**Beach longline drone: product brief**

**Who and why**
- Surf anglers without a boat want to set a baited longline beyond the breakers. They need a battery-driven surface drone that tows the line out on a set bearing, stops on a timer and is winched back.
- We sell through tackle dealers, who also repair. A dealer must be able to change the drive or the steering without cutting a wire.

**Targets**
- 300 a year.
- 12 V supply, 430 W at full load, 0.4 h run; line set 1,500 m out.
- Pull at rest: 14 kg (137 N).
- Ready to launch: 16 kg, for one person to carry.
- At most 1,500 x 350 x 600 mm, to fit a car.
- The line breaks at 1.3 kN. The craft must hold that pull from astern.
- The angler can shift the height of the pull by at least 40 mm.

**Must fit**
- The 12 V sealed batteries that dealers stock: 151 x 98 x 95 mm, 12 or 14 Ah, about 4 kg, with XT60 plugs rated 30 A continuous. They are lifted out for charging.
- Radio at 902 to 928 MHz. No cable or aerial outside, where line would snag.

**Safety and surroundings**
- Salt water, sand, sun, breaking waves, and landings on the beach.
- It stays afloat when flooded.
- A stop control on the craft cuts the motor whatever the electronics do.
- Legs and line are shielded from the blades at the sides and below.

**Cost and making**
- Factory cost at most US$900 without batteries; all tooling within US$30,000.
- We are a small marine workshop. Large tools must open in two plain halves, and two people do all the assembly.

The designer's answer:

## What the surf and the line ask

Full load is 430 W / 12 V = 36 A. The mechanical cases are the propeller's thrust, a motor torque of 4.2 N m for a moment (70 A x 0.06 N m an ampere), and the line's 1.3 kN from astern. The hull must float, pass radio waves and take knocks. That rules out a metal shell.

## Choices that set the layout

| Question | Taken | Rejected, and why |
|---|---|---|
| Hull | Rotationally moulded HDPE, 4 mm | Hand-laid glass takes too many hours for two people. An injection tool for a 1.3 m hull would use up the tooling money. |
| Batteries | Two in parallel, 18 A each | One would have to give 36 A through a 30 A plug. |
| Motor | In a pod under the hull | Inboard, about 144 W of loss (430 - 286) would heat a closed hull. The sea cools a pod. |
| Propeller | 226 mm, driven directly at 1,300 rpm | At equal power thrust goes with diameter^(2/3), so 120 mm would give about 92 N. |
| Steering | Separate rudder | A turning pod would put the thrust's 20 N m on a rotating sealed joint and twist the motor's leads. |

The batteries lie end to end, which keeps the hull about 200 mm wide. The widest feature is the propeller's guard, at 298 mm.

## Thrust from a 12 V motor

The shaft gives 2.1 N m x 136 rad/s = 286 W. An ideal disc of 0.040 m² turns that into (2 x 1,025 x 0.040 x 286²)^(1/3) = 189 N. I count on three quarters, 140 N.

A brushed motor with ferrite magnets needs no gearbox and little electronics, which suits the cost aim. With 216 conductors and 1.75 mWb it gives 216 x 0.00175 / 2π = 0.06 N m an ampere, or 2.2 N m at 36 A. The steel barrel closes the magnets' circuit. It is 6 mm thick behind them and 3 mm at its ends, so the flux density is 1.75 mWb / 1,040 mm² = 1.7 T.

Two 6000 ball bearings carry the shaft. The one in the nose takes the thrust and the aft one floats by 0.5 mm each way. Two lip seals close the propeller's end, and an O-ring closes each seam.

The pod hangs on a 25 mm tube with an 18 mm bore, through which the motor's leads run. Under the mount plate it sees 140 N x 141 mm / 1,122 mm³ = 18 MPa, with no help counted from the guard. The guard leaves 34 mm outside the blade tips. A stay ties the skeg to it.

## Steering ahead of the propeller

The rudder gets no slipstream. At 1.3 m/s, hard over, its 0.0052 m² feels about 866 Pa x 0.0052 = 4.5 N. Even 25 mm behind the stock that is 0.11 N m, against the servo's rated 1 N m. Horn and tiller are both 13 mm long, so the ratio is 1:1. Travel is 35° each way. At 40° the tiller's ears meet the servo's bracket, which stops a blade that is knocked over before the link meets anything.

This place is beyond an arm's reach from the hatch, so servo, tube and blade form one unit that goes in from below.

## Holding a snagged line in soft plastic

HDPE creeps, so the tow eye doesn't bear on the edges of two holes in the wall. Its two 12 mm studs pass through rubber sleeves into hard resin that fills the stern's tip, and grooves key them there. From the top hole the upper stud takes about 1.4 kN. At the 9 mm groove root that is 1,400 / 64 = 22 MPa. The part of the pull that acts across the studs, 1,300 x sin 34° = 727 N, adds at most 364 N x 15 mm / 72 mm³ = 76 MPa of bending in each. Seven holes spread over 51 mm of height let the angler move the pull.

The mounts of motor and rudder follow the same thought: their rivet nuts are set through 3 mm aluminium plates inside the hull.

## Two heavy blocks through a round hatch

A battery's end is 136 mm across its corners and passes the 150 mm opening. Two take 302 mm of a 309 mm bay. The cradle stands on posts held by screws from outside through the keel, with rubber on both sides of the wall.

The hatch needs a ledge and an undercut lip for the lid's crossbar. A tool in two plain halves can't release them, so the ring is turned separately and fused into a coned seat. Deck well and drain socket go in the same way.

Closed-cell foam, 9 litres in the bow and 1.9 in the stern, is there to float the flooded craft.

## Current, stop and compass

Each battery has a 30 A fuse and its own relay; the motor has a 50 A fuse. The stop button lies in the relays' coil circuit, so it works without processor or transistors. Before each start, with the relays still open, the pilot is to pulse the transistors for about 1 A, which is 0.06 N m on the shaft. If current still flows once the driver's capacitors are empty, a relay's contact is stuck, and the craft must refuse to start. The driver board is cast in resin with the ends of its leads. The pilot board, with its compass and aerial, sits high in the bow, about 380 mm from the middle of the motor's magnets.

Motor leads run along the starboard side and servo leads along the port side. Each has 180 mm of slack, so that its sealed plugs can be drawn out of the hull.

## Materials and processes at 300 a year

| Pieces | Material | Process | What it asks of the shape |
|---|---|---|---|
| Hull | HDPE | Rotational moulding, then drilling and routing | Split on the centre plane; hand slot flares to both sides |
| Hatch ring, deck well, drain socket | HDPE | Turning | Coned rims for fusing |
| Mount plate, rudder flange, tow eye, guard, stay, servo bracket, tiller | 316 | Laser-cut; some bent or rolled | Flat blanks, welds within reach |
| Strut, shaft, rudder tube and stock, tow studs | 316 | Turning | Steps that can be turned from the ends |
| Nose; barrel | 6061-T6; mild steel | Turning, powder coat | Seats and spigots in one chucking |
| Rear housing | A356 | Sand casting, machining | Boss, lug and skeg in one piece |
| Propeller | PA6-GF30 | Injection moulding | Cored hub, ribs |
| Rudder blade; bushes; link | Acetal | Milling; turning; laser | Simple outlines |
| Backing plates, cradle, driver tray, hanger, lid, crossbar | 5052-H32 | Laser-cut, some bent | One sheet each |
| Gaskets, chocks, pads | Closed-cell foam | Die or laser | Flat |

The propeller is small enough to deserve an injection tool. The housing isn't worth a die-casting tool at this volume.

Bought: batteries, servo, bearings, seals, magnets, laminations, commutator, brushes, fuses, plugs, stop button and fasteners.

## Building and mending

1. Fuse ring, well and socket into the hull. Lay in the backing plates and set the rivet nuts.
2. Set the tow studs in resin, then pour the foam round formers that leave the duct and the pilot's pocket.
3. Fit pilot, cradle and driver through the hatch, and draw the leads out below.
4. Screw on the welded mount, then the steering unit.
5. Plug in the pod, push it onto the strut, lock it with one set screw and bolt the skeg. The propeller goes on last.

A dealer reverses steps 4 and 5 and cuts nothing.

## Against the brief

The model doesn't yet have the bars on the propeller's ring, the propeller that wins back their thrust, the deeper opening that it needs in the stay, the third relay or any firmware.

- **Size:** met; 1,308 x 298 x about 545 mm, within 1,500 x 350 x 600 mm.
- **Mass:** missed. 10.1 + 7.8 for batteries + 0.4 for the lid = 18.3 kg, estimated without the bars that the propeller's ring still needs. I kept the lead batteries that dealers stock and the steel guard. For 16 kg the pair could weigh at most 16 - 10.1 - 0.4 = 5.5 kg, less the weight of those bars. Question to the buyer, to be settled before release: lithium batteries of the same size, at a higher price, or 18.3 kg and the bars?
- **Pull, 137 N:** missed with bars on the propeller's ring; 140 N expected without them, a thin margin. At that thrust the water meets the bars with about 140 N / (4 x 0.040 m²) = 875 Pa. Bars that cover a tenth of the disc at each end take about 2 x 0.0040 m² x 875 Pa = 7 N and leave 133 N. To win the 7 N back at equal power, the propeller must grow to about 226 x (147 / 140)^(3/2) = 243 mm. The guard has room for it, but the stay's opening ends 124 mm below the shaft's axis, about 2 mm from such blades, and has to be cut deeper. The propeller's pitch and blades have to be worked out, and tested with the bars on.
- **430 W, 0.4 h, 1,500 m:** to be tested. At 1.3 m/s, 0.4 h gives 1,870 m. Full load takes 14.4 Ah from a nominal 24 to 28 Ah, and lead batteries give less at this rate. Whether each gives 7.2 Ah at 18 A has to be worked out from its maker's curves.
- **Set bearing, timer:** open; the pilot's firmware has to be written, then tested at sea.
- **1.3 kN from astern:** the steel holds, with 22 + 76 = 98 MPa in a stud, 1,400 / 34 mm² = 41 MPa of pull and about 364 N x 7.5 mm / 68 mm³ = 40 MPa of bending in its welds and 1,300 / 27.5 mm² = 47 MPa of shear beside a hole; 316 yields at about 205 MPa, or 118 in shear. The resin's grip in the stern is to be tested. Pulled square to its plate, the eye is estimated to yield at 1.1 kN.
- **Height of the pull:** met, 51 mm against at least 40.
- **Afloat when flooded:** to be tested with the bars on. Estimated lift is 19.6 kg against 18.3 kg without them, a thin margin.
- **Stop control:** the button cuts the relays' coils at any fault of processor or transistors. That the last relay to open can break the motor's whole 36 A, or a stall's 150 A, isn't shown; its type has to be chosen for that. Missed if a relay's contacts weld during a run. Then only the transistors can still stop the motor; the pilot is to find the weld before the next start. Before release a third relay, in series with both and worked by the same button, must be able to break the 150 A that a stalled motor can draw through failed transistors (12 V / 0.08 ohm in the armature). Its type, its place in the bay and its leads have to be worked out. So has its coil's switching: the pilot must be able to close it without the other two, and them without it, to find a stuck contact in any of the three. The refusal to start is to be tested with one contact held shut.
- **Blade shield:** met at the sides and below, where the ring reaches 7 mm ahead of the blades and 22 mm behind them; missed ahead and astern, where the ring is open. Before release bars that only a tool takes off must close both ends to hands and feet, and the propeller must win back the thrust they cost. The bars' gaps, their distance from the blades and their fixing have to be worked out; the pod must still be able to drop 22 mm off the strut and draw its shaft forward out of the ring.
- **Batteries:** met by size in hatch and bay; swinging the second one in past the fuses is to be tested.
- **Radio; no outside cable:** nothing shows outside; range to be tested.
- **Dealer repair:** met; every lead to drive and steering has a plug.
- **Salt and surf:** to be tested, above all landings on the guard, the fused seams, the coating on the steel barrel and sand at the shaft's seals. Against the sun the hull needs a UV-stabilised HDPE, still to be specified.
- **Cost and tooling:** not costed; pieces, hours and tools must be priced against US$900 and US$30,000 before release. The two-part hull tool, the brushed direct drive and the laser-cut sheet serve them.
- **300 a year:** the processes suit it; assembly hours are to be tested.

design.py (build123d, millimetres) builds the pieces and their assembly, and ends with product, the parts list, where each made piece names the folder of its shop programs. Its other words: bodies: what moves as one, the first standing still; joins: how the copies of a body hold; joints: a tree, each at 0 in the pose drawn; loops: pins that close a linkage; cables: drawn only; order: each copy with the way it comes from, and how far; show: about six seconds of the product at work; beside: lies by the product; in_place: wound, tied or threaded where it sits; yearly: how many are made in a year; spec: the ratings, loads, sizes and flows of such a product; drives: what moves each axis; tools: tool points with their payload; balances: it walks, flies, swims or balances. Part 1 of 4:

FILE: design.py
"""Longline-towing surface drone (beach fishing torpedo).

The craft's own frame: x aft from the bow, y to starboard, z up from the propeller's axis.
"""
import functools
import math
from bisect import bisect
from itertools import accumulate

from build123d import *


# ---- Hull
LENGTH, BOW_ROUND, STERN_ROUND = 1286, 14, 50
WALL = 4
# station, half beam, keel, widest line, top of the round body
BODY = [(0, 10, 219, 229, 239), (70, 34, 193, 226, 259), (170, 66, 166, 225, 284), (290, 89, 152, 229, 308),
        (450, 98, 150, 233, 320), (700, 99, 151, 236, 322), (900, 101, 151, 233, 313), (1050, 89, 148, 217, 287),
        (1180, 66, 144, 196, 249), (LENGTH, 36, 152, 183, 212)]
# station, deck's rise over the body, its half width, width of its round edge, slopes of crown and flank, angle of the flank's foot
RIDGE = [(0, 0, 1.5, 1.5, 9, 17, 55), (170, 0, 9, 9, 8, 16, 58), (240, 0, 11, 11, 7, 15, 60), (340, 19, 12, 11, 7, 54, 66),
         (450, 47, 10, 10, 6, 82, 70), (580, 69, 9, 10, 6, 88, 70), (685, 74, 10, 10, 6, 88, 67), (750, 74, 29, 9, 5, 85, 46),
         (820, 75, 63, 8, 5, 85, 17), (900, 67, 94, 8, 5, 89, 6), (960, 62, 77, 8, 7, 86, 12), (1020, 51, 43, 9, 4, 72, 30),
         (1100, 28, 23, 11, 5, 52, 46), (1190, 11, 17, 11, 7, 32, 55), (LENGTH, 0, 6, 6, 8, 16, 58)]
# the hand slot's outline on the centre plane (x, z), and how it flares out to each side
SLOT = [(703, 337, 7, 1), (696, 350, 7, 8), (673, 359, 3, 13), (634, 363, 0, 14), (583, 362, 0, 14), (545, 358, -1, 14),
        (508, 352, -2, 13), (477, 345, -4, 11), (459, 339, -8, 8), (452, 331, -12, 2), (462, 324, -5, -2), (485, 323, 0, -2),
        (530, 323, 0, -2), (590, 324, 0, -2), (645, 324, 0, -2), (676, 325, 0, -2), (694, 328, 4, -2)]
SLOT_EDGE = 8
FIN_FRONT, FIN_ROOT, FIN_AFT, FIN_BOTTOM = 890, 160, 1203, 59
FIN_T, FIN_EDGE, FIN_TIP, HULL_BLEND = 16, 6, 9, 3
PAD_Z, PAD_HALF, PAD_FRONT, PAD_FULL, PAD_AFT, PAD_EDGE = 147, 43, 222, 290, 481, 7
HATCH_X, HATCH_Z, HATCH_SLOPE, RIM_EDGE = 902, 375.5, 11.5, 2
HATCH_D, LEDGE_DEPTH, THROAT_D, LIP_DEPTH, OPENING_D = 174, 21, 160, 33, 150
HATCH = Plane((HATCH_X, 0, HATCH_Z)).rotated((0, HATCH_SLOPE, 0))
WELL_X, WELL_Z, WELL_D, WELL_EDGE = 763, 394.5, 42, 1
RING_SEAT, WELL_SEAT = (182, 30), (50, 45)  # ring and well are fused into coned seats: hole, half angle
CONE_DEPTH, CONE_OVER, CONE_PLAY = 5, 2, 0.4  # a seat goes through the whole wall, and the piece's body hangs free below it
DRAIN_X, DRAIN_SEAT, DRAIN_THREAD, DRAIN_BOSS, DRAIN_SEAL = 1062, (20, 45), 12, 5, (12, 22, 1.5)  # in the starboard bilge, the bay's lowest place as the craft rests
WELL_DEPTH, RING_H, WELD_LEAD = 24.5, 39, 1
GASKET_T, GASKET_GAP = 2.5, 1.6  # closed-cell foam, soft enough for the hull's wall; the rivet nuts' heads stop the squeeze
BONDED_T = 1

# ---- Mount, strut and guard
PLATE_T, PLATE_L, PLATE_W, PLATE_X = 4, 148, 74, 400
PLATE_TOP = PAD_Z - GASKET_GAP
PLATE_Z, GASKET_Z = PLATE_TOP - PLATE_T, PAD_Z - (GASKET_GAP + GASKET_T) / 2
PLATE_HOLES = [(x, y) for x in (-59, 0, 59) for y in (-28, 28)]
BACKING, BACKING_T, BACKING_Z = (136, 72, 10), 3, PAD_Z + WALL + 0.1
MOUNT_GASKET, GASKET_GRIP = (PLATE_L, PLATE_W + 2, 5), 0.5  # it hangs on the rivet nuts' heads
STRUT_X, STRUT_D, STRUT_BORE = 370, 25, 18
STRUT_PILOT_D, STRUT_PILOT_L, STRUT_OPENING_D = 23, 14, 34
SOCKET_D, SOCKET_DEPTH, SOCKET_GROOVE, LOCK_DEPTH = 24, 22, 18, 9
LOCK_L, DOG_D, DOG_L, DOG_HOLE, DOG_FLOOR = 12, 4, 1.5, 4.1, 10  # the lock screw's shoulder bears on the strut; its half-dog point stands clear of the floor of a hole there, and keys the pod
SOCKET_STEP, SOCKET_SEAL_D = 14, 22.5  # the O-ring seals below a step, and passes the lock screw's hole without touching it
SMALL_GROOVE_W, SMALL_GROOVE_DEPTH = 2, 1.2  # for 1.5 mm cord
WAY_D, BUNG_L, BUNG_SQUEEZE, MOTOR_LEAD_D, MOTOR_LEAD_Y = 15, 14, 1, 5, 3.5
MOTOR_JOINTS, JOINT_Y, PASSING_Y = {1: 84, -1: 139}, 2.8, 6.2  # each lead has a plug inside the strut, at a height of its own, and the other lead passes it
GUARD_R, GUARD_W, GUARD_X, GUARD_T = 149, 48, 423, 2
GUARD_EDGE = 0.4  # the band's four long edges are broken, for hand and line
GUARD_GAP = math.degrees(math.asin((PLATE_W / 2 + 0.05) / (GUARD_R - GUARD_T)))  # each end, from the top
STAY_T, STAY_BEND_R, STAY_ANGLE, STAY_FOOT = 2, 2, 96, 17
STAY_KNEE = -142.75  # centre of the bend, where the foot lies on the guard
STAY = [(388, STAY_KNEE), (487, STAY_KNEE), (487, -40), (462, -40), (462, -124), (420, -124), (420, -88), (388, -88)]
STAY_CORNER, SKEG_BOLT, STAY_HOLE = 8, (399, -98), 6.5  # the hole takes up the weldment's scatter
ANODE_D, ANODE_T, ANODE_X, ANODE_R, ANODE_DIP, ANODE_THREAD = 22, 8, 61, 36, 50, 10

# ---- Motor pod: nose, barrel and rear housing from their seams
POD_D, NOSE_L, NOSE_SEAM, BARREL_L, HOUSING_L, SEAM_EDGE = 76, 77, 256, 95, 75, 0.5
HOUSING_SEAM = NOSE_SEAM + BARREL_L
BOSS_D, BOSS_TOP, BOSS_X, CAST_BLEND = 30, 58, STRUT_X - HOUSING_SEAM, 3
LUG_D, LUG_TOP = 12, 22
SKEG_T, SKEG_FRONT, SKEG_TOE, SKEG_AFT, SKEG_BOTTOM, SKEG_SWEEP = 6, 6, 40, 61, -112, 150
BARREL_BORE, SPIGOT_L, SPIGOT_PLAY, SPIGOT_LEAD = 70, 8, 0.1, 0.7
YOKE_BORE, YOKE_AT = 64, SPIGOT_L + 0.5  # between the spigots the barrel is 6 thick, for the magnets' flux
DOWEL_D, DOWEL_L, DOWEL_IN, DOWEL_R, NOTCH_W, NOTCH_DEPTH = 2, 8, 5.5, 33.5, 2.5, 2.3  # it times the magnets to the brushes
GROOVE_AT, GROOVE_W, GROOVE_DEPTH = 2, 2.5, 1.6  # for 2 mm cord
TIE_R, TIE_L, TIE_SINK_D, TIE_SINK, TIE_THREAD = 28.5, 160, 11, 13, 14  # two M5 through-bolts
NOSE_ROOM_D, NOSE_ROOM_END, NOSE_RELIEF_D, NOSE_RELIEF = 46, -26, 20, 32
ROOM_D, ROOM_END = 63, 47
LIP_D, LIP_T, SEAL_LEAD = 20, 2.5, 0.6  # the lip stands between bearing and seals, and passes an anvil for the inner ring; the seals go in from aft
BEARING_D, BEARING_W, SEAL_D, SEAL_W = 26, 8, 22, 7  # 6000 bearings, 10 x 22 x 7 lip seals
END_FLOAT = 0.5  # the nose's bearing takes the thrust; the aft one floats by this to each side
CARD_X, SHOULDER_X = HOUSING_SEAM + ROOM_END, NOSE_SEAM + NOSE_ROOM_END
BEARING_X = CARD_X + END_FLOAT
MAGNET_X, MAGNET_L, MAGNET_T, MAGNET_ARC = NOSE_SEAM + YOKE_AT, BARREL_L - 2 * YOKE_AT, 6.4, 140
CORE_X, CORE_L, CORE_D, END_TURNS = MAGNET_X + 1, MAGNET_L - 2, 50, 17
CORE_SLOTS, SLOT_ROOT_D, SLOT_TOP_D, TOOTH_W = 12, 26, 47, 2.8
COMMUTATOR_X, COMMUTATOR_D, COMMUTATOR_L, COMMUTATOR_CONE = 362, 24, 32, 5.4
CARD_D, CARD_T, BRUSH_X, BRUSH_W, BRUSH_T, BRUSH_L, SPRING_L = 61, 3, 382, 12, 8, 11, 6
CARD_SCREWS, CARD_POSTS = [(-20, -11), (20, -11)], [(-14, 20), (14, 20)]
SHAFT_D, SEAT_D, COLLAR_D, SEAT_PLAY, JOURNAL_PLAY = 10, 12, 15, 0.08, 0.04
KNURLS, KNURL_IN = [(CORE_X, CORE_X + CORE_L - 8), (COMMUTATOR_X + 8, COMMUTATOR_X + COMMUTATOR_L - 4)], 0.1  # from, to; how deep they are rolled in
SEAL_FIT, PIN_FIT, NOSE_SEAT_D = 0.2, 0.02, BEARING_D - 0.01
SHAFT_FRONT, SHAFT_THREAD, SHAFT_AFT, PIN_X, PIN_D = 221, 454, 470, 431, 3

# ---- Propeller, two blades, inside the guard
HUB_X, HUB_D, HUB_L, HUB_WALL, HUB_BOSS_D, HUB_EDGE, PROP_PITCH = 427.5, 70, 28.5, 3, 18, 5, 110
HUB_BORE, BLADE_MID, BLADE_EDGE, BLADE_ROOT = SHAFT_D + 0.1, 12, 1.2, 2.5
BLADE = [(20, 10, 6), (35, 18, 6), (50, 24, 5.3), (65, 28, 4.2), (80, 28.5, 3.5), (93, 25, 3), (103, 19, 2.5), (110, 11.5, 2), (113, 6, 1.6)]  # radius, half width, thickness

# ---- Rudder and its servo
STOCK_X, RUDDER_TOP, RUDDER_LEAD, RUDDER_TRAIL = 270, 134, 24, 74
RUDDER_DEPTHS = (48, 55, 48)  # at the leading edge, half way aft and at the trailing edge
RUDDER_T, RUDDER_NOSE, RUDDER_TAIL, RUDDER_SWING = 14, 4, 1, 35
STOCK_D, STOCK_PLAY, STOCK_IN, STOCK_HOLE, STOCK_PIN, STOCK_FLATS = 8, 0.06, 38, 40, 10, 6
TUBE_D, TUBE_COLLAR_D, TUBE_BELOW, TUBE_TOP, TUBE_BORE = 17, 20, 6, 168, 8.5
GLAND_D, GLAND_DEPTH, RUDDER_BUSH_L, RUDDER_BUSH_FLANGE = 11.4, 10.7, 8, 2
FLANGE_T, FLANGE = 3, [(-42.5, 0), (0, -35), (54, -35), (54, 35), (0, 35)]  # from the stock
FLANGE_Z = PLATE_TOP - FLANGE_T
FLANGE_HOLES = [(-30.5, 0), *((x, y) for x in (6, 44) for y in (-27.5, 27.5))]
SERVO_OPENINGS, SERVO_OPENING_D = (-2, 13, 28), 38
ARM_L, ARM_T, ARM_END, LINK_L, LINK_T, LINK_EYE = 13, 3, 3.5, 23, 2, 4  # a parallelogram, 1 : 1
RUDDER_STOP, EAR_REACH, EAR_R = 40, 11, 2  # at this angle an ear of the tiller meets the servo's bracket
ARM_Z = TUBE_TOP + RUDDER_BUSH_FLANGE + 0.1
LINK_Z = ARM_Z + ARM_T + 0.1
SERVO_L, SERVO_W, SERVO_H, SERVO_OFFSET, SERVO_LUGS, SERVO_HOLES = 40, 20, 38, 10, 54, (48, 10)  # standard-size servo
SERVO_Z, SHELF_TOP, BRACKET_T, BRACKET_L, BRACKET_BACK, BRACKET_REACH = 180, 190, 3, 56, -13.5, 9
SERVO_X = STOCK_X + LINK_L - SERVO_OFFSET  # middle of the case

# ---- Tow eye at the stern
EYE_T, EYE_Z = 5, 183
STUD_D, STUD_L, STUD_EDGE, END_POUR = 12, 30, 0.8, 1230
STUD_AT, STUD_SLOPE, STUD_PITCH, STUD_BACK = (1286, 188.5), 34, 40, 3.5  # two parallel studs, under the second and the sixth hole: the lower one's end, and from it to the upper
STUD_GROOVES = [(17, 4, 4.5), (25, 4, 4.5)]  # the resin keys into them, well inside the wall: place, width, root
STUD_SEAL, STUD_HOLE = (STUD_D, 15, 12), 14.5  # a rubber sleeve, squeezed in the wall
EYE_CENTRE, EYE_R, EYE_FOOT, EYE_TOP = (1190, 128), 126, 169, 59  # the plate's back is an arc, from its foot up to this angle
EYE_ROW_R, EYE_HOLE_D, EYE_HOLES, EYE_FIRST, EYE_STEP = 121, 4.5, 7, 25, 5.5  # any of them bears the line

# ---- Inside: cradle, electronics and flotation
CRADLE_X, CRADLE_L, CRADLE_W, CRADLE_Z, CRADLE_SIDE, SHEET_T, SHEET_R = 630, 332, 104, 172, 15, 2, 2
BAY_FRONT, BAY_AFT, BAY_LIP = 625, 934, 6  # the batteries lie between the cradle's lip and the tray's, which is low enough to swing one over
CRADLE_LIP, CRADLE_TILT = (60, 26), 31  # its width and height; the cradle comes through the hatch at this angle, and swings down
CRADLE_WINDOWS, WINDOW_W = [(730, 108), (845, 58)], 44  # between the pads and the posts: station, length
KEEL_SCREWS, HANGER_SCREW, KEEL_HOLE = (660, 800, 890), 607, 7  # from outside, up through the keel into the posts of cradle and pilot hanger
POST_D, POST_H, POST_THREAD, POST_STUD, POST_RELIEF = 18, 15.2, 10, 6, (4.5, 1.6)
KEEL_WASHER, POST_SQUEEZE, KEEL_SQUEEZE = (5, POST_D, 2), 0.2, 0.5  # rubber on both sides of the wall, which follows the keel's round and the plastic's creep
CHOCK_T, CHOCKS, CHOCK_TOP, CHOCK_SQUEEZE, CHOCK_PLAY, CHOCK_LEAD = 25, (700, 900), 284, 1, 0.5, 8
LOOM_Y, LOOM_Z, LOOM_HOLE = 70, 220, 20  # where motor and servo leads pass the chocks
CUSHION, CUSHION_T, CUSHION_Y, STRAPS, STRAP_W, STRAP_T = (300, 22, 3), 6, 34, (745, 860), 25, 1.5
TRAY_SCREWS, TRAY_T, TONGUE_W = [(950, -11), (950, 11)], 3, 60
UPRIGHT_X, UPRIGHT_Z, UPRIGHT = 1016, 238, (114, 90, 7)  # the tray's upright: its forward face, middle and size; the board is on its aft face, the fuses look toward the hatch
BOARD_T, BOARD_CORNER, STANDOFF_H = 1.6, 3, 8
DRIVER, DRIVER_SIZE, DRIVER_HOLES = Plane((UPRIGHT_X + STANDOFF_H, 0, UPRIGHT_Z), (0, 1, 0), (1, 0, 0)).location, (104, 80), (96, 72)
DRIVER_PORTS = {"battery 1": (-29, -30), "battery 2": (-11, -30), "motor": (27.5, 2), "stop": (33, 35.5), "servo": (47, 5), "signals": (46.5, -13)}
RELAYS, RELAY_SIZE, CAPACITORS, CAPACITOR_D = [(-35, 17.3), (-17, 17.3)], (16.6, 30.8), [(3, 13), (15.5, 13)], 11.2
CONVERTER, CONVERTER_SIZE, CONVERTER_PINS = (43, 19.75), (11.8, 8.8), 2.25
POTTING, POTTING_OVER = (DRIVER_SIZE[0] + 6, DRIVER_SIZE[1] + 6, 5), 6
BLADE_HOLDER, BOLTED_HOLDER, HOLDER_TAB, HOLDER_LEAD = (36, 14, 26), (60, 26, 22), (14, 8, 3), 7  # the tab's width, its hole from the body, its thickness; the leads' height
BATTERY_FUSES, MOTOR_FUSE, LEAD_CLIP = [(-30, 221), (-30, 254)], (39, 240), (-10, 272)  # y and z on the upright
LEAD_D, STOP_D, CLIP_T, BATTERY_CLIP, STOP_CLIP = 4, 3, 1, (10, 12, 10, 4.5), (6, 7, 8, 3.2)  # P-clips: bore, from it to the screw, width, hole
HANGER_FRONT, HANGER_BACK, HANGER_FOOT, HANGER_Z, HANGER_W, HANGER_PLAY, MAST_W = 496, 620, 597, 296, 72, 0.6, 24
PILOT_X, PILOT_SIZE, PILOT_HOLES = 537, (76, 58), (68, 50)
PILOT = Location((PILOT_X, 0, HANGER_Z + STANDOFF_H))  # close under the floor of the hand slot
PILOT_PORTS = {"signals": (29, -2), "aerial": (35.5, -17.5)}
LAMP_PITCH, REED_Y = 26, 25.5
WIRE_PITCH, MOTOR_PITCH, STOP_PITCH, SERVO_PITCH, XT60_PITCH, XH_PITCH, SIGNAL_POLES = 12, 14, 6, 4.6, 7.2, 2.5, 7
XH_FLOOR, XH_SOCKET, XH_TOP, XH_T, XH_BACK = 2, 7, 9.8, 5.6, 2.2  # from the header's back; its thickness; from its pins to its back
INLINE_D, INLINE_L, INLINE_SPIGOT_D, INLINE_SPIGOT = 12, 18, 8, 8  # sealed plugs in the leads of motor, servo and stop button
SERVO_JOINT = (352, -11, 190)
UNDER_RING = {"eye": (85, -92), "lead": (86, -120), "socket": (83.5, -160)}  # lanyard's eye, and the clips of the stop button's lead and socket: radius, angle from aft
RING_SCREW, RING_PILOT, SOCKET_CLIP = (2.9, 9.5), (2.2, 11), (10, 10.5, 1.5, 9)  # that clip's width, centre height, floor and mouth
AERIAL = (4, 5.5, 17)  # its coil: inside, outside, length
BOW_FOAM, STERN_FOAM, DUCT_W, DUCT_TOP, POCKET_W, POCKET_TOP = 595, 1075, 40, 203, 62, 335
FOAM_SHRINK = 0.8  # the foam doesn't stick to polyethylene, and draws back from the wall as it cools

# ---- Hatch lid, taken off
LID_D, LID_T, LID_SEAL_BORE, LID_SEAL_T, LID_SEAL_SHUT = 171, 3, 156, 6, 4
BAR_L, BAR_W, BAR_T, KNOB_D, KNOB_H, KNOB_STUD = 166, 25, 10, 50, 24, 80
KNOB_SEAL, GUIDE_X, GUIDE_D, GUIDE_L = (7.2, 16, 2), 30, 6, 60
LID_UNDERSIDE, END_NUT = KNOB_SEAL[2] + LID_T, KNOB_STUD - 11  # along the stud, from the knob
BAR_STOP = LID_UNDERSIDE + LID_SEAL_SHUT + RING_H - LEDGE_DEPTH  # a nut stops the bar here, with the seal squeezed by a third
BUTTON_Y, BUTTON_D, BUTTON_L, BUTTON_HEAD_D, BUTTON_H, BUTTON_NUT = 50, 19, 32, 28, 18, (22, 3)
FOB_D, FOB_T = 20, 9
LANYARD_X, LANYARD_HOLE, HOOK = -30, 5, (30, 14, 3)

# ---- Batteries and their XT60 plugs
BATTERY_L, BATTERY_W, BATTERY_H, COVER_H = 151, 98, 95, 13
POLE_X, POLE_Y, POLE_H = 27.5, -67, 1.3
POLE_WELL, POLE_WELL_X, POLE_WELL_DEPTH = (26, 13), 33.5, 0.6  # the resin that seals each pole lies sunk in the cover
PLUG_L, PLUG_W, PLUG_T, CONTACT_D, CONTACT_L, PLUG_GRIP = 16, 15.6, 8, 3.5, 8, 0.05
LUG_TURNS = (-12, 12, 22, -30)
SLEEVE_L, SLEEVE_T, BOOT_L = 18, 0.8, 14

PITCH, LEAN = 16, 18
BOW_HEIGHT = (GUARD_X + GUARD_W) * math.sin(math.radians(PITCH)) + GUARD_R * math.cos(math.radians(PITCH))
CRAFT = Location((-650, 0, BOW_HEIGHT)) * Rot(0, PITCH, 0) * Rot(-LEAN, 0, 0)
BATTERIES = [Location((42, -91, 0), (0, 0, 1.3)), Location((225, -75, 0), (0, 0, 4))]
BATTERY_PLUGS = [Location((43, -232, PLUG_T / 2), (180, 0, -10)), Location((266, -228, PLUG_T / 2), (180, 0, 85))]
SLEEVES = [Plane((26, -229, 34), (0.96, 0, -0.3), (-0.3, -0.2, -0.96)).location, Plane((258, -193, 38), (0.86, 0, 0.18), (0.18, -0.48, -0.86)).location]
HULL_PLUGS = [Location((932, -100, 378), (0, 0, -108)) * Rot(0, -8, 0), Location((1000, -68, 361), (55, 8, 0))]
LID_PLACE = Location((170, 240, KNOB_H), (0, 0, 20))
BUTTON_PLUG, FOB_PLACE = Location((40, 235, INLINE_D / 2), (0, 0, 200)), Location((20, 190, 0), (0, 0, 160))
HOOK_PLACE = Location((62, 205, HOOK[2] / 2), (0, 0, 200))

ABOVE, BELOW = (Align.CENTER, Align.CENTER, Align.MIN), (Align.CENTER, Align.CENTER, Align.MAX)
AFT, FORWARD, DOWN, TO_PORT, TO_STARBOARD = (0, 90, 0), (0, -90, 0), (180, 0, 0), (90, 0, 0), (-90, 0, 0)  # where a piece's z points

EDGE, M3_DEPTH, M5_HOLE = 0.4, 7, 5.5  # the usual lead-in chamfer, the length of a blind M3, a clearance hole
PITCHES = {3: 0.5, 4: 0.7, 5: 0.8, 6: 1, 8: 1.25, 12: 1.75, 19: 1}


def tap_hole(size, length):
    """A blind thread, drilled three pitches deeper."""
    Hole(size / 2, length)
    Hole((size - PITCHES[size]) / 2, length + 3 * PITCHES[size])


def groove_section(grooves):
    """What grooves (depth under z = 0, width, radius of the root) take out of a round piece."""
    with BuildSketch(Plane.XZ) as s:
        for depth, width, root in grooves:
            with Locations((root + 2, -depth)):
                Rectangle(4, width)
    return s.sketch


# ======== Hull
def faired(rows, x):
    """The sizes at station x, on curves that pass through the rows and never overshoot them."""
    rates = [[(v - u) / (b[0] - a[0]) for u, v in zip(a, b)] for a, b in zip(rows, rows[1:])]
    slopes = [rates[0], *([2 * p * q / (p + q) if p * q > 0 else 0 for p, q in zip(a, b)] for a, b in zip(rates, rates[1:])), rates[-1]]
    k = max(0, sum(r[0] <= x for r in rows[:-1]) - 1)
    h = rows[k + 1][0] - rows[k][0]
    t = (x - rows[k][0]) / h
    return [(1 + 2 * t) * (1 - t) ** 2 * a + t * (1 - t) ** 2 * h * p + t * t * (3 - 2 * t) * b + t * t * (t - 1) * h * q
            for a, b, p, q in zip(rows[k], rows[k + 1], slopes[k], slopes[k + 1])][1:]


def hull_section(x):
    """The outline at station x as runs of (y, z): bilge, shoulder, flank, deck edge and crown, then the other side."""
    beam, keel, mid, top = faired(BODY, x)
    rise, deck, edge, *angles = faired(RIDGE, x)
    crown, flank, foot = map(math.radians, angles)
    steps, high = [k / 6 for k in range(7)], top - mid
    bilge = [(-beam * math.cos(math.pi * k / 12), mid - (mid - keel) * math.sin(math.pi * k / 12)) for k in range(13)]
    shoulder = [(beam * math.cos(foot * t), mid + high * math.sin(foot * t)) for t in steps]
    camber = [(deck * (1 - 2 * t), top + rise - deck * math.tan(crown) / 2 * (1 - 2 * t) ** 2) for t in steps]
    r = edge / (math.sin(flank) - math.sin(crown))
    corner = [(deck + r * (math.sin(a) - math.sin(crown)), camber[0][1] + r * (math.cos(a) - math.cos(crown))) for a in (flank + (crown - flank) * t for t in steps)]
    a, b, leave = shoulder[-1], corner[0], math.atan2(high * math.cos(foot), beam * math.sin(foot))
    pull = math.dist(a, b) / 3
    poles = [a, (a[0] - pull * math.cos(leave), a[1] + pull * math.sin(leave)), (b[0] + pull * math.cos(flank), b[1] - pull * math.sin(flank)), b]
    blend = [tuple(sum(math.comb(3, k) * t ** k * (1 - t) ** (3 - k) * p[i] for k, p in enumerate(poles)) for i in (0, 1)) for t in steps]
    runs = [bilge, shoulder, blend, corner, camber, *([(-y, z) for y, z in run[::-1]] for run in (corner, blend, shoulder))]
    full = math.sqrt(1 - max(0, 1 - x / BOW_ROUND, 1 - (LENGTH - x) / STERN_ROUND) ** 2)
    return [[(y * full, mid + (z - mid) * full) for y, z in run] for run in runs]


def stations(count=72):
    """Where the hull's sections stand: closer together where bow and stern round off."""
    fine = [k / 20 for k in range(12, LENGTH * 20 - 7)]
    run = [x + 26 * (math.sqrt(x) - math.sqrt(LENGTH - x)) for x in fine]
    return [fine[min(bisect(run, run[0] + (run[-1] - run[0]) * k / count), len(fine) - 1)] for k in range(count + 1)]


def set_in(ring_at, place, wall):
    """The ring of points at that place of a skin, moved square to the skin by wall."""
    ring, before, after = (ring_at(place + step) for step in (0, -0.1, 0.1))
    across = [(p - o).normalized() * (q - p).length + (q - p).normalized() * (p - o).length
              for o, p, q in zip(ring[-1:] + ring[:-1], ring, ring[1:] + ring[:1])]
    return [p - t.cross(b - a).normalized() * wall for p, t, a, b in zip(ring, across, before, after)]


def hull_ring(x):
    return [Vector(x, *p) for run in hull_section(x) for p in run[:-1]]


@functools.cache
def hull_body(wall=0):
    """The lofted body with its ridge; with wall, the room inside it."""
    sections, places = [], stations()
    for x in places:
        ring = set_in(hull_ring, x, wall)
        if x in (places[0], places[-1]):
            ring = [Vector(ring[6].X, p.Y, p.Z) for p in ring]
        ends = [0, *range(12, len(ring) + 1, 6)]
        sections.append(Wire([Edge.make_spline((ring + ring[:1])[a:b + 1], parameters=list(range(b - a + 1))) for a, b in zip(ends, ends[1:])]))
    return Solid.make_loft(sections)


def hand_slot(wall=0):
    """The waisted tunnel under the handle; with wall, grown by it."""
    flare = lambda y: math.hypot(1, y / 12) - 1
    marks = [0, *accumulate(math.dist(a[:2], b[:2]) for a, b in zip(SLOT, SLOT[1:] + SLOT[:1]))]
    sections, places = [], range(-60, 61, 10)
    for y in places:
        ring = set_in(lambda s: [Vector(x + dx * flare(s), s, z + dz * flare(s)) for x, z, dx, dz in SLOT], y, wall)
        if y in (places[0], places[-1]):
            ring = [Vector(p.X, y, p.Z) for p in ring]
        loop = Edge.make_spline(ring, periodic=True, parameters=marks)
        front = loop.param_at_point(min(ring, key=lambda p: p.X))
        sections.append(Wire([loop.trim(0, front), loop.trim(front, 1)]))
    return Solid.make_loft(sections)


def fin(wall=0):
    with BuildPart() as p:
        with BuildSketch(Plane.XZ) as side:
            Polygon((FIN_FRONT, FIN_ROOT), (FIN_AFT, FIN_BOTTOM), (FIN_AFT, FIN_ROOT + 12), (FIN_FRONT, FIN_ROOT + 12), align=None)
            fillet(side.vertices().sort_by(Axis.Y)[0], FIN_TIP)
            if wall:
                offset(amount=-wall)
        extrude(amount=FIN_T / 2 - wall, both=True)
        fillet([e for f in p.faces().filter_by(Plane.XZ) for e in f.edges() if e.bounding_box().min.Z < PAD_Z], FIN_EDGE - wall)
    return p.part


def pad(wall=0):
    """The flat under the forebody that takes rudder and motor."""
    with BuildPart() as p:
        for rise, spread in ((wall, 0.2 * wall), (30, 6)):
            half, grow = PAD_HALF + spread - wall, spread - wall
            with BuildSketch(Plane.XY.offset(PAD_Z + rise)) as plan:
                with BuildLine():
                    EllipticalCenterArc((PAD_FULL, 0), PAD_FULL - PAD_FRONT + grow, half, start_angle=90, arc_size=180)
                    Polyline((PAD_FULL, -half), (PAD_AFT + grow, -half), (PAD_AFT + grow, half), (PAD_FULL, half))
                make_face()
                fillet(plan.vertices().group_by(Axis.X)[-1], 10 + grow)
        loft()
        fillet(p.edges().group_by(Axis.Z)[0], PAD_EDGE - wall)
    return p.part


@functools.cache
def hull_skin(wall=0, blended=True):
    """The hull as one solid, as its mould forms it; with wall, the room inside."""
    body, slot, tail_fin, flat = hull_body(wall), hand_slot(wall), fin(wall), pad(wall)
    with BuildPart() as p:
        add(body)
        add(slot, mode=Mode.SUBTRACT)
        if not wall:
            fillet(p.edges(Select.NEW), SLOT_EDGE)
        for part in (tail_fin, flat):
            add(part)
            if blended:
                fillet(p.edges(Select.NEW), HULL_BLEND + wall)
    return p.part


def keel_z(x):
    return faired(BODY, x)[1]


def skin_plane(x, k):
    """Tangent to the hull at point k of its section at station x, with z outward."""
    outer, inner = hull_ring(x)[k], set_in(hull_ring, x, WALL)[k]
    return Plane(outer, z_dir=outer - inner)


DRAIN = skin_plane(DRAIN_X, 8)
STUD_ENDS = [tuple(Vector(STUD_AT) + Vector(-k * STUD_BACK, k * STUD_PITCH).rotate(Axis.Z, STUD_SLOPE))[:2] for k in (0, 1)]
TOW_STUDS = [Plane((x, 0, z)).rotated((0, 90 - STUD_SLOPE, 0)) for x, z in STUD_ENDS]
# What is cut through the wall after moulding, as far as HOLE_REACH: where, inward along, diameter
HOLE_REACH = 8
HULL_HOLES = [
    ((STRUT_X, 0, PAD_Z), (0, 0, 1), STRUT_OPENING_D),
    *(((PLATE_X + x, y, PAD_Z), (0, 0, 1), 9) for x, y in PLATE_HOLES),
    *(((STOCK_X + x, 0, PAD_Z), (0, 0, 1), SERVO_OPENING_D) for x in SERVO_OPENINGS),
    *(((STOCK_X + x, y, PAD_Z), (0, 0, 1), 6) for x, y in FLANGE_HOLES),
    *(((x, 0, keel_z(x)), (0, 0, 1), KEEL_HOLE) for x in (HANGER_SCREW, *KEEL_SCREWS)),
    *((tuple(stud.offset(-WALL).origin), tuple(-stud.z_dir), STUD_HOLE) for stud in TOW_STUDS),
]
HULL_SEATS = [(HATCH, RING_SEAT), (Plane((WELL_X, 0, WELL_Z)), WELL_SEAT), (DRAIN, DRAIN_SEAT)]


def seat_radius(seat, z):
    hole, angle = seat
    return hole / 2 + (CONE_DEPTH + z) * math.tan(math.radians(angle))


def seat_profile(seat):
    """(r, z) of a piece in that seat, from its body up the cone to z = 0."""
    foot = -CONE_DEPTH - CONE_PLAY / 2 / math.tan(math.radians(seat[1]))
    return [(seat_radius(seat, foot), foot), (seat_radius(seat, -EDGE), -EDGE), (seat_radius(seat, -EDGE), 0)]


def make_hull():
    skin, room = hull_skin(), hull_skin(WALL)
    with BuildPart() as p:
        add(skin)
        add(room, mode=Mode.SUBTRACT)
        with BuildPart(mode=Mode.SUBTRACT):
            for at, along, d in HULL_HOLES:
                with Locations(Plane(at, z_dir=along)):
                    Cylinder(d / 2, 2 * HOLE_REACH)
            for plane, seat in HULL_SEATS:
                with Locations(plane):
                    Cylinder(seat[0] / 2, 2 * HOLE_REACH)
                with Locations(plane.offset(CONE_OVER)):
                    Cone(seat[0] / 2, seat_radius(seat, CONE_OVER), CONE_OVER + CONE_DEPTH, align=BELOW)
    return p.part


def under_ring(name):
    """A fitting's place on the ring's underside, in the ring's frame: z points down from it, x toward the hatch's middle."""
    radius, angle = UNDER_RING[name]
    return Rot(0, 0, angle) * Location((radius, 0, -RING_H), (0, 180, 0))


def make_hatch_ring():
    """From the deck: rim, the lid's ledge, and the lip for its crossbar."""
    cone, rim, throat, lip = seat_profile(RING_SEAT), HATCH_D / 2, THROAT_D / 2, OPENING_D / 2
    outside = cone[0][0]
    with BuildPart() as p:
        with BuildSketch(Plane.XZ) as section:
            Polygon((rim, 0), (rim, -LEDGE_DEPTH), (throat, -LEDGE_DEPTH), (throat, -LIP_DEPTH), (lip, -LIP_DEPTH), (lip, -RING_H),
                    (outside - WELD_LEAD, -RING_H), (outside, WELD_LEAD - RING_H), *cone, align=None)
            fillet(section.vertices().group_by(Axis.Y)[-1].sort_by(Axis.X)[0], RIM_EDGE)
        revolve(axis=Axis.Z)
        with Locations(*map(under_ring, UNDER_RING)):
            Hole(RING_PILOT[0] / 2, RING_PILOT[1])
    return p.part


def make_deck_well():
    """From the deck: a blind cup for the angler's flag or strobe. Fused in like the hatch ring"""
    cone, floor = seat_profile(WELL_SEAT), -WELL_DEPTH - WALL
    with BuildPart() as p:
        with BuildSketch(Plane.XZ):
            Polygon((0, floor), (cone[0][0], floor), *cone, (0, 0), align=None)
        revolve(axis=Axis.Z)
        chamfer(p.edges().sort_by(Axis.Z)[0], WELD_LEAD)
        Hole(WELL_D / 2, WELL_DEPTH)
        fillet(p.edges().group_by(Axis.Z)[-1].sort_by(SortBy.RADIUS)[0], WELL_EDGE)
    return p.part


def make_drain_socket():
    foot, (rim, low), _ = seat_profile(DRAIN_SEAT)
    with BuildPart() as p:
        with BuildSketch(Plane.XZ):
            Polygon((0, foot[1]), foot, (rim, low), (rim, DRAIN_BOSS), (0, DRAIN_BOSS), align=None)
        revolve(axis=Axis.Z)
        chamfer(p.edges().sort_by(Axis.Z)[-1], WELD_LEAD)
        Hole(DRAIN_THREAD / 2)
    return p.part


DRAIN_PLUG_L, DRAIN_SQUEEZE = 10, 0.25


def make_drain_plug():
    """From under its head, which has a wing for the fingers"""
    with BuildPart() as p:
        Cylinder(DRAIN_THREAD / 2, DRAIN_PLUG_L, align=BELOW)
        Cylinder(DRAIN_SEAL[1] / 2, 3, align=ABOVE)
        Box(DRAIN_SEAL[1] - 2, 4, 11, align=ABOVE)
        fillet(p.edges().filter_by(Axis.Y).group_by(Axis.Z)[-1], 5)
    return p.part


def poured(room, start, end, core=None):
    """What is poured into the hull's room between two stations, with the hull stood on that end; it sets round the core."""
    with BuildPart() as p:
        add(room)
        with Locations(((start + end) / 2, 0, EYE_Z)):
            Box(end - start, 300, 500, mode=Mode.INTERSECT)
        if core:
            add(core, mode=Mode.SUBTRACT)
    return p.part


def bow_core():
    """The fittings that anchor the bow's foam, and the three waxed formers that are drawn from it: the steering unit's room,
    the duct for the leads, and the pilot's pocket with its two grooves."""
    first, flange = (Align.MIN, Align.CENTER, Align.MIN), flange_outline()
    with BuildPart() as p:
        with BuildSketch(Plane.XY.offset(PAD_Z)):
            with Locations((PLATE_X, 0)):
                RectangleRounded(*BACKING)
            with Locations((STOCK_X, 0)):
                add(flange)
        extrude(amount=RIVET_GRIP)
        for size, at_x, holes in ((6, PLATE_X, PLATE_HOLES), (4, STOCK_X, FLANGE_HOLES)):
            body, _, length = RIVET_NUT[size]
            with Locations(*((at_x + x, y, PAD_Z) for x, y in holes)):
                Cylinder(body / 2, length, align=ABOVE)
                Cylinder(body / 2 + RIVET_BULGE, RIVET_GRIP + RIVET_BULGE, align=ABOVE)
        with Locations(*((STOCK_X + x, 0, PAD_Z) for x in SERVO_OPENINGS)):
            Cylinder(SERVO_OPENING_D / 2, SERVO_Z + SERVO_H + 4 - PAD_Z, align=ABOVE)
        with Locations((STOCK_X + SERVO_OPENINGS[-1], 0, PAD_Z)):
            Box(BOW_FOAM, DUCT_W, DUCT_TOP - PAD_Z, align=first)
        with Locations((HANGER_FRONT, 0, HANGER_Z)):
            Box(BOW_FOAM, POCKET_W, POCKET_TOP - HANGER_Z, align=first)
            Box(BOW_FOAM, HANGER_W + HANGER_PLAY, SHEET_T + HANGER_PLAY, align=first)
    return p.part


def make_bow_foam():
    """Buoyancy foam. With the stern's it floats the flooded craft, batteries and all, bow up"""
    return poured(hull_skin(WALL + FOAM_SHRINK, False), 0, BOW_FOAM, bow_core()).fix()


def make_stern_foam():
    return poured(hull_skin(WALL + FOAM_SHRINK, False), STERN_FOAM, END_POUR)


def make_end_pour():
    """Hard resin in the stern's tip, which takes the tow studs' pull and side load into the hull"""
    stud = make_tow_stud()
    with BuildPart() as core:
        with Locations(*TOW_STUDS):
            add(stud)
            Cylinder(STUD_SEAL[1] / 2, STUD_SEAL[2], align=BELOW)
    return poured(hull_skin(WALL), END_POUR, LENGTH, core.part)


def make_tow_stud():
    """From the end that is welded to the eye"""
    grooves = groove_section(STUD_GROOVES)
    with BuildPart() as p:
        Cylinder(STUD_D / 2, STUD_L, align=BELOW)
        chamfer(p.edges().sort_by(Axis.Z)[0], STUD_EDGE)
        revolve(grooves, Axis.Z, mode=Mode.SUBTRACT)
    return p.part


def stern_line(x, side):
    """The hull's profile at station x, on top (1) or below (-1), with 0.3 of room."""
    p = set_in(hull_ring, x, -0.3)[33 if side > 0 else 6]
    return p.X, p.Z


def eye_point(radius, angle):
    return EYE_CENTRE[0] + radius * math.cos(math.radians(angle)), EYE_CENTRE[1] + radius * math.sin(math.radians(angle))


def make_tow_eye():
    """In the craft's frame, from the stern's tip. It stands on two studs, each welded to a flat of its edge, and isn't moulded in"""
    upper, lower = [stern_line(LENGTH - x, 1) for x in (50, 30, 14, 5, 1.1)], [stern_line(LENGTH - x, -1) for x in (1.1, 2.4, 4)]
    heel, top = (eye_point(EYE_R, angle) for angle in (math.degrees(math.asin((EYE_FOOT - EYE_CENTRE[1]) / EYE_R)), EYE_TOP))
    with BuildPart() as p:
        with BuildSketch(Plane.XZ.shift_origin((-LENGTH, 0, -EYE_Z))) as side:
            with BuildLine():
                ThreePointArc(*upper[:3])
                ThreePointArc(*upper[2:])
                ThreePointArc(upper[-1], (LENGTH, EYE_Z), lower[0])
                ThreePointArc(*lower)
                Polyline(lower[-1], (lower[-1][0] + 2, EYE_FOOT), heel)
                RadiusArc(heel, top, -EYE_R)
                Line(top, upper[0])
            make_face()
            fillet(side.vertices().sort_by(Axis.X)[-1], 3)
            fillet(side.vertices().sort_by(Axis.Y)[-1], 10)
            with Locations(*(Location(end, STUD_SLOPE) for end in STUD_ENDS)):
                Rectangle(WALL, STUD_D, align=(Align.MIN, Align.CENTER))
                Rectangle(STUD_L, STUD_SEAL[1] + 0.2, align=(Align.MAX, Align.CENTER), mode=Mode.SUBTRACT)
            with Locations(*(eye_point(EYE_ROW_R, EYE_FIRST + k * EYE_STEP) for k in range(EYE_HOLES))):
                Circle(EYE_HOLE_D / 2, mode=Mode.SUBTRACT)
        extrude(amount=EYE_T / 2, both=True)
    return p.part


# ======== Mount, strut and guard
def make_mount_plate():
    with BuildPart() as p:
        with BuildSketch():
            RectangleRounded(PLATE_L, PLATE_W, 3)
        extrude(amount=PLATE_T)
        with Locations(*PLATE_HOLES):
            Hole(6.6 / 2)
        with Locations((STRUT_X - PLATE_X, 0)):
            Hole(STRUT_PILOT_D / 2 + 0.1)
    return p.part


def make_backing_plate():
    """Lies inside the hull; the mount's rivet nuts are set through it, so that they pull on it and not on the plastic"""
    with BuildPart() as p:
        with BuildSketch():
            RectangleRounded(*BACKING)
        extrude(amount=BACKING_T)
        with Locations(*PLATE_HOLES):
            Hole(RIVET_NUT[6][0] / 2 + 0.05)
        with Locations((STRUT_X - PLATE_X, 0)):
            Hole(STRUT_OPENING_D / 2)
    return p.part


def make_mount_gasket():
    with BuildPart() as p:
        with BuildSketch():
            RectangleRounded(*MOUNT_GASKET)
        extrude(amount=GASKET_T)
        with Locations(*PLATE_HOLES):
            Hole((RIVET_NUT[6][1] - GASKET_GRIP) / 2)
        with Locations((STRUT_X - PLATE_X, 0)):
            Hole(STRUT_OPENING_D / 2)
    return p.part


STRUT_L, STRUT_IN, STRUT_EDGE = PLATE_Z - BOSS_TOP, SOCKET_DEPTH - 0.5, 0.6
STRUT_STEPS = [(SOCKET_SEAL_D - SPIGOT_PLAY, STRUT_IN), (SOCKET_D - SPIGOT_PLAY, SOCKET_STEP - 0.5)]  # diameter, depth
STRUT_GROOVE = (SOCKET_GROOVE, SMALL_GROOVE_W, SOCKET_SEAL_D / 2 - SMALL_GROOVE_DEPTH)  # for the O-ring: place, width, root


def make_strut():
    """From the shoulder that stands on the pod's boss. The motor's leads run through it; the welding jig clocks it by the lock screw's hole."""
    groove = groove_section([STRUT_GROOVE])
    with BuildPart() as p:
        Cylinder(STRUT_D / 2, STRUT_L, align=ABOVE)
        Cylinder(STRUT_PILOT_D / 2, STRUT_L + STRUT_PILOT_L, align=ABOVE)
        for d, depth in STRUT_STEPS:
            Cylinder(d / 2, depth, align=BELOW)
        Hole(STRUT_BORE / 2)
        chamfer([e for k in (0, -1) for e in p.faces().sort_by(Axis.Z)[k].edges()], STRUT_EDGE)
        revolve(groove, Axis.Z, mode=Mode.SUBTRACT)
        with Locations(Location((0, SOCKET_D / 2, -LOCK_DEPTH), TO_STARBOARD)):
            Hole(DOG_HOLE / 2, SOCKET_D / 2 - DOG_FLOOR)
    return p.part


def make_strut_bung():
    """Seals the two leads in the strut's foot, so that neither hull nor pod can flood the other.
    It is threaded on the pod's short leads before their plugs, stands on the socket's floor, and enters the strut with the pod"""
    with BuildPart() as p:
        Cylinder((STRUT_BORE + BUNG_SQUEEZE) / 2, BUNG_L, align=ABOVE)
        chamfer(p.edges().sort_by(Axis.Z)[-1], 1)
        with GridLocations(0, 2 * MOTOR_LEAD_Y, 1, 2):
            Hole(MOTOR_LEAD_D / 2)
    return p.part


def make_guard():
    """About x, from its forward edge; open at the top, where the plate closes it."""
    with BuildPart() as p:
        with BuildSketch(Plane.XZ.rotated((-GUARD_GAP, 0, 0))) as band:
            with Locations((GUARD_W / 2, GUARD_R - GUARD_T / 2)):
                Rectangle(GUARD_W, GUARD_T)
            chamfer(band.vertices(), GUARD_EDGE)
        revolve(axis=-Axis.X, revolution_arc=360 - 2 * GUARD_GAP)
    return p.part


def stay_outline():
    """The stay's upright, from the start of its bend."""
    with BuildSketch() as s:
        Polygon(*((x - STAY[0][0], z - STAY_KNEE) for x, z in STAY), align=None)
        fillet(s.vertices().filter_by_position(Axis.Y, 1, 200), STAY_CORNER)
        with Locations((SKEG_BOLT[0] - STAY[0][0], SKEG_BOLT[1] - STAY_KNEE)):
            Circle(STAY_HOLE / 2, mode=Mode.SUBTRACT)
    return s.sketch


STAY_L = STAY[1][0] - STAY[0][0]


def make_skeg_stay():
    """Ties the skeg to the bottom of the guard, and rises behind the propeller as a trim fin."""
    upright = Plane.XZ * stay_outline()
    with BuildPart() as p:
        extrude(upright, amount=STAY_T)
        revolve(p.faces().sort_by(Axis.Z)[0], Axis((0, -STAY_T - STAY_BEND_R, 0), (-1, 0, 0)), STAY_ANGLE)
        extrude(p.faces().filter_by(GeomType.PLANE).sort_by(Axis.Y)[0], amount=STAY_FOOT)
        fillet(p.edges().filter_by(lambda e: abs(e.length - STAY_T) < 0.01 and e.center().Y < -STAY_FOOT), STAY_CORNER)
    return p.part


# ======== Motor pod
SPIGOT_R, GROOVE_R = (BARREL_BORE - SPIGOT_PLAY) / 2, BARREL_BORE / 2 - GROOVE_DEPTH


def spigot_profile(way):
    """(x, r) from a seam's outer edge over the spigot and its O-ring groove, which points aft (1) or forward (-1)."""
    steps = [(-SEAM_EDGE, POD_D / 2), (0, POD_D / 2 - SEAM_EDGE), (0, SPIGOT_R), (GROOVE_AT, SPIGOT_R), (GROOVE_AT, GROOVE_R),
             (GROOVE_AT + GROOVE_W, GROOVE_R), (GROOVE_AT + GROOVE_W, SPIGOT_R), (SPIGOT_L - SPIGOT_LEAD, SPIGOT_R), (SPIGOT_L, SPIGOT_R - SPIGOT_LEAD)]
    return [(way * x, r) for x, r in steps]


NOSE_TIP_R, NOSE_FLANK_R = 22, 140  # two arcs make the ogive
NOSE_TURN = 60  # where they meet, in degrees round the tip
NOSE_BLEND = (-NOSE_L + NOSE_TIP_R * (1 - math.cos(math.radians(NOSE_TURN))), NOSE_TIP_R * math.sin(math.radians(NOSE_TURN)))
NOSE_BORES = [(SPIGOT_L, NOSE_ROOM_D / 2 + SEAM_EDGE), (SPIGOT_L - SEAM_EDGE, NOSE_ROOM_D / 2), (NOSE_ROOM_END, NOSE_ROOM_D / 2), (NOSE_ROOM_END, NOSE_SEAT_D / 2 + SEAM_EDGE),
              (NOSE_ROOM_END - SEAM_EDGE, NOSE_SEAT_D / 2), (NOSE_ROOM_END - BEARING_W, NOSE_SEAT_D / 2), (NOSE_ROOM_END - BEARING_W, NOSE_RELIEF_D / 2),
              (NOSE_ROOM_END - BEARING_W - NOSE_RELIEF, NOSE_RELIEF_D / 2)]

def make_nose():
    """About x, from its seam."""
    seam = spigot_profile(1)
    with BuildPart() as p:
        with BuildSketch():
            with BuildLine():
                RadiusArc((-NOSE_L, 0), NOSE_BLEND, NOSE_TIP_R)
                RadiusArc(NOSE_BLEND, seam[0], NOSE_FLANK_R)
                Polyline(*seam, *NOSE_BORES, (NOSE_BORES[-1][0], 0), (-NOSE_L, 0))
            make_face()
        revolve(axis=Axis.X)
        with Locations(Plane.YZ.offset(SPIGOT_L)), GridLocations(2 * TIE_R, 0, 2, 1):
            tap_hole(5, TIE_THREAD)
    return p.part


def make_barrel():
    """About x, from the nose's seam; the steel closes the magnets' circuit."""
    with BuildPart() as p:
        with BuildSketch(Plane.YZ):
            Circle(POD_D / 2)
            Circle(BARREL_BORE / 2, mode=Mode.SUBTRACT)
        extrude(amount=BARREL_L)
        chamfer(p.edges().filter_by(GeomType.CIRCLE), SEAM_EDGE)
        with BuildSketch(Plane.YZ.offset(YOKE_AT)):
            Circle(BARREL_BORE / 2)
            Circle(YOKE_BORE / 2, mode=Mode.SUBTRACT)
        extrude(amount=MAGNET_L)
        with Locations(Location((BARREL_L - YOKE_AT, 0, DOWEL_R), AFT)):
            Hole(DOWEL_D / 2, DOWEL_IN + 0.5)
    return p.part


def housing_casting():
    """The rear housing's body, strut boss, lock lug and skeg as cast, about x from its seam."""
    with BuildPart() as p:
        with Locations(Rot(*AFT)):
            Cylinder(POD_D / 2, HOUSING_L, rotation=(0, 0, 90), align=ABOVE)
        with Locations((BOSS_X, 0, 0)):
            Cylinder(BOSS_D / 2, BOSS_TOP, align=ABOVE)
        fillet(p.edges(Select.NEW), CAST_BLEND)
        with BuildSketch(Plane.XZ):
            with Locations((BOSS_X, BOSS_TOP - LOCK_DEPTH)):
                Circle(LUG_D / 2 + 1)
        extrude(amount=-LUG_TOP, taper=2.5)
        with BuildPart(mode=Mode.PRIVATE) as skeg:
            with BuildSketch(Plane.XZ) as side:
                with BuildLine():
                    RadiusArc((SKEG_FRONT, -30), (SKEG_TOE, SKEG_BOTTOM), -SKEG_SWEEP)
                    Polyline((SKEG_TOE, SKEG_BOTTOM), (SKEG_AFT, SKEG_BOTTOM), (SKEG_AFT - 3, -30), (SKEG_FRONT, -30))
                make_face()
                fillet(side.vertices().group_by(Axis.Y)[0], 5)
            extrude(amount=SKEG_T / 2, both=True)
            fillet([e for f in skeg.faces().filter_by(Plane.XZ) for e in f.edges() if e.center().Z < -31], SKEG_T / 2 - 0.5)
        add(skeg.part)
        fillet(p.edges(Select.NEW), CAST_BLEND)
    return p.part


SEAT_END = ROOM_END + BEARING_W + 2 * END_FLOAT
SEAL_SEAT = SEAT_END + LIP_T
HOUSING_BORES = [(-SPIGOT_L, ROOM_D / 2 + 0.5), (0.5 - SPIGOT_L, ROOM_D / 2), (ROOM_END, ROOM_D / 2), (ROOM_END, BEARING_D / 2 + 0.5),
                 (ROOM_END + 0.5, BEARING_D / 2), (SEAT_END, BEARING_D / 2), (SEAT_END, LIP_D / 2)]
RAMP_D = SOCKET_D - 0.2  # where the lead-in to the strut's seal begins
ANODE_SEAT, ANODE_SEAT_D = Rot(-90 - ANODE_DIP, 0, 0) * Location((ANODE_X, 0, ANODE_R)), ANODE_D + 1


def make_rear_housing():
    casting, seam = housing_casting(), spigot_profile(-1)
    with BuildPart() as p:
        add(casting)
        with BuildSketch():
            Polygon(*seam[2:], (-SPIGOT_L, 0), (0, 0), align=None)
        revolve(axis=Axis.X)
        with BuildSketch():
            Polygon(*HOUSING_BORES, (HOUSING_L, LIP_D / 2), (HOUSING_L, 0), (-SPIGOT_L, 0), align=None)
            Polygon(*seam[:2], (0, POD_D / 2), align=None)
        revolve(axis=Axis.X, mode=Mode.SUBTRACT)
        with Locations(Plane.YZ.offset(HOUSING_L)):
            CounterSinkHole(SEAL_D / 2, SEAL_D / 2 + SEAL_LEAD, HOUSING_L - SEAL_SEAT, 60)
            with GridLocations(2 * TIE_R, 0, 2, 1):
                CounterBoreHole(M5_HOLE / 2, TIE_SINK_D / 2, TIE_SINK, HOUSING_L - ROOM_END + 1)
        for y, z in CARD_SCREWS:
            with Locations(Location((ROOM_END, y, z), FORWARD)):
                tap_hole(3, M3_DEPTH)
        with Locations((BOSS_X, 0, BOSS_TOP)):
            CounterBoreHole(WAY_D / 2, SOCKET_SEAL_D / 2, SOCKET_DEPTH, BOSS_TOP - 20)
            CounterSinkHole(SOCKET_D / 2, SOCKET_D / 2 + STRUT_EDGE, SOCKET_STEP, 90)
        with Locations((BOSS_X, 0, BOSS_TOP - SOCKET_STEP)):
            CounterSinkHole(SOCKET_SEAL_D / 2, RAMP_D / 2, 3, 60)
        with Locations((-SPIGOT_L, 0, DOWEL_R)):
            Box(2 * NOTCH_DEPTH, NOTCH_W, 8, mode=Mode.SUBTRACT)
        with Locations(Location((BOSS_X, LUG_TOP, BOSS_TOP - LOCK_DEPTH), TO_STARBOARD)):
            Hole(6 / 2, LUG_TOP - 6)
        with Locations(Location((SKEG_BOLT[0] - HOUSING_SEAM, 0, SKEG_BOLT[1]), TO_PORT)):
            Hole(M5_HOLE / 2)
        with Locations(ANODE_SEAT):
            Cylinder(ANODE_SEAT_D / 2, ANODE_T, align=ABOVE, mode=Mode.SUBTRACT)
            tap_hole(5, ANODE_THREAD)
    return p.part


# From the forward end (diameter, where it ends): bearing seat, the core's seat, collar, the commutator's seat, bearing seat, seal journal, relief, thread.
# Both seats are turned and drawn 0.08 under their bores. The knurls raise crests to 12.08, and only these bite as core and commutator are pressed up to the collar.
SHAFT_STEPS = [(d, x - SHAFT_FRONT) for d, x in (
    (SHAFT_D, SHOULDER_X), (SEAT_D - SEAT_PLAY, CORE_X + CORE_L), (COLLAR_D, COMMUTATOR_X), (SEAT_D - SEAT_PLAY, BEARING_X),
    (SHAFT_D, BEARING_X + BEARING_W), (SHAFT_D - JOURNAL_PLAY, SHAFT_THREAD), (6.2, SHAFT_THREAD + 2.5), (8, SHAFT_AFT))]
THREAD_LEAD = 0.9


def make_shaft():
    """About z, from its forward end"""
    with BuildPart() as p:
        for (_, start), (d, stop) in zip([(0, 0), *SHAFT_STEPS], SHAFT_STEPS):
            with Locations((0, 0, start)):
                Cylinder(d / 2, stop - start, align=ABOVE)
        rims = p.edges().filter_by(GeomType.CIRCLE).group_by(Axis.Z)
        chamfer([rims[k].sort_by(SortBy.RADIUS)[-1] for k in (0, 1, 4, 6)], EDGE)
        chamfer(p.edges().sort_by(Axis.Z)[-1], THREAD_LEAD)
        with Locations(Location((0, 0, PIN_X - SHAFT_FRONT), TO_PORT)):
            Hole((PIN_D - PIN_FIT) / 2)
    return p.part


def make_magnet():
    """Ferrite segment, glued in flush with the yoke in a jig that sits on the dowel"""
    with BuildPart() as p:
        with BuildSketch(Plane.XZ.rotated((0, 0, -MAGNET_ARC / 2))):
            with Locations(((YOKE_BORE - SPIGOT_PLAY - MAGNET_T) / 2, MAGNET_L / 2)):
                Rectangle(MAGNET_T, MAGNET_L)
        revolve(axis=Axis.Z, revolution_arc=MAGNET_ARC)
    return p.part


def armature_slots():
    with BuildSketch() as s:
        Circle(SLOT_TOP_D / 2)
        Circle(SLOT_ROOT_D / 2, mode=Mode.SUBTRACT)
        with PolarLocations(CORE_D / 2, CORE_SLOTS, 180 / CORE_SLOTS):
            Rectangle(CORE_D, TOOTH_W, mode=Mode.SUBTRACT)
    return s.sketch


def make_armature_core():
    slots = armature_slots()
    with BuildPart() as p:
        with BuildSketch():
            Circle(CORE_D / 2)
            add(slots, mode=Mode.SUBTRACT)
            with PolarLocations(CORE_D / 2 - 1, CORE_SLOTS):
                Rectangle(4, 2, mode=Mode.SUBTRACT)
            Circle(SEAT_D / 2, mode=Mode.SUBTRACT)
        extrude(amount=CORE_L)
    return p.part


def make_winding():
    """Twelve coils of nine turns of 1.5 mm wire, with their end turns. They are wound once core and commutator are on the shaft, fused to the risers
    and varnished; the commutator is then skimmed and the armature balanced"""
    slots = armature_slots()
    with BuildPart() as p:
        extrude(slots, amount=CORE_L)
        for z, length in ((-END_TURNS, END_TURNS), (CORE_L, COMMUTATOR_X - CORE_X - CORE_L)):
            with BuildSketch(Plane.XZ) as turns:
                with Locations((15, z + length / 2)):
                    Rectangle(14, length)
                fillet(turns.vertices().group_by(Axis.X)[-1].sort_by(Axis.Y)[-1 if z > 0 else 0], 8)
            revolve(axis=Axis.Z)
    return p.part


def make_commutator():
    """Its coned end lifts the sprung brushes as the armature goes in"""
    with BuildPart() as p:
        Cylinder(COMMUTATOR_D / 2, COMMUTATOR_L, align=ABOVE)
        chamfer(p.edges().sort_by(Axis.Z)[-1], COMMUTATOR_CONE)
        Cylinder(COMMUTATOR_D / 2 + 2, 4, align=ABOVE)
        with PolarLocations(COMMUTATOR_D / 2 + 1, CORE_SLOTS, 180 / CORE_SLOTS):
            Box(4, 0.6, COMMUTATOR_L, align=ABOVE, mode=Mode.SUBTRACT)
        Hole(SEAT_D / 2)
    return p.part


def make_brush_card():
    """About x, from the face that lies on the housing; two guides, slotted for the pigtails, and two terminal posts"""
    back, front = COMMUTATOR_D / 2 + BRUSH_L + SPRING_L, BRUSH_W / 2 + 2
    with BuildPart() as p:
        with BuildSketch(Plane.YZ):
            Circle(CARD_D / 2)
            Circle(SEAL_D / 2, mode=Mode.SUBTRACT)
            with GridLocations(CARD_D, 0, 2, 1):
                SlotOverall(11, 6.5, mode=Mode.SUBTRACT)
            with Locations(*CARD_SCREWS):
                Circle(3.4 / 2, mode=Mode.SUBTRACT)
        extrude(amount=-CARD_T)
        with BuildSketch(Plane.YZ.offset(-CARD_T)), Locations(*CARD_POSTS):
            Circle(3)
        extrude(amount=-5)
        for turn in (0, 180):
            with Locations(Rot(turn, 0, 0) * Location((BRUSH_X - CARD_X, 0, back))):
                with Locations((-front, 0, 1)):
                    Box(front + CARD_X - CARD_T - BRUSH_X, BRUSH_T + 3, back - COMMUTATOR_D / 2 - 1.5, align=(Align.MIN, Align.CENTER, Align.MAX))
                Box(BRUSH_W + 0.2, BRUSH_T + 0.2, back, align=BELOW, mode=Mode.SUBTRACT)
                with Locations((0, 0, -SPRING_L)):
                    Box(2.6, BRUSH_T + 4, BRUSH_L, align=BELOW, mode=Mode.SUBTRACT)
    return p.part
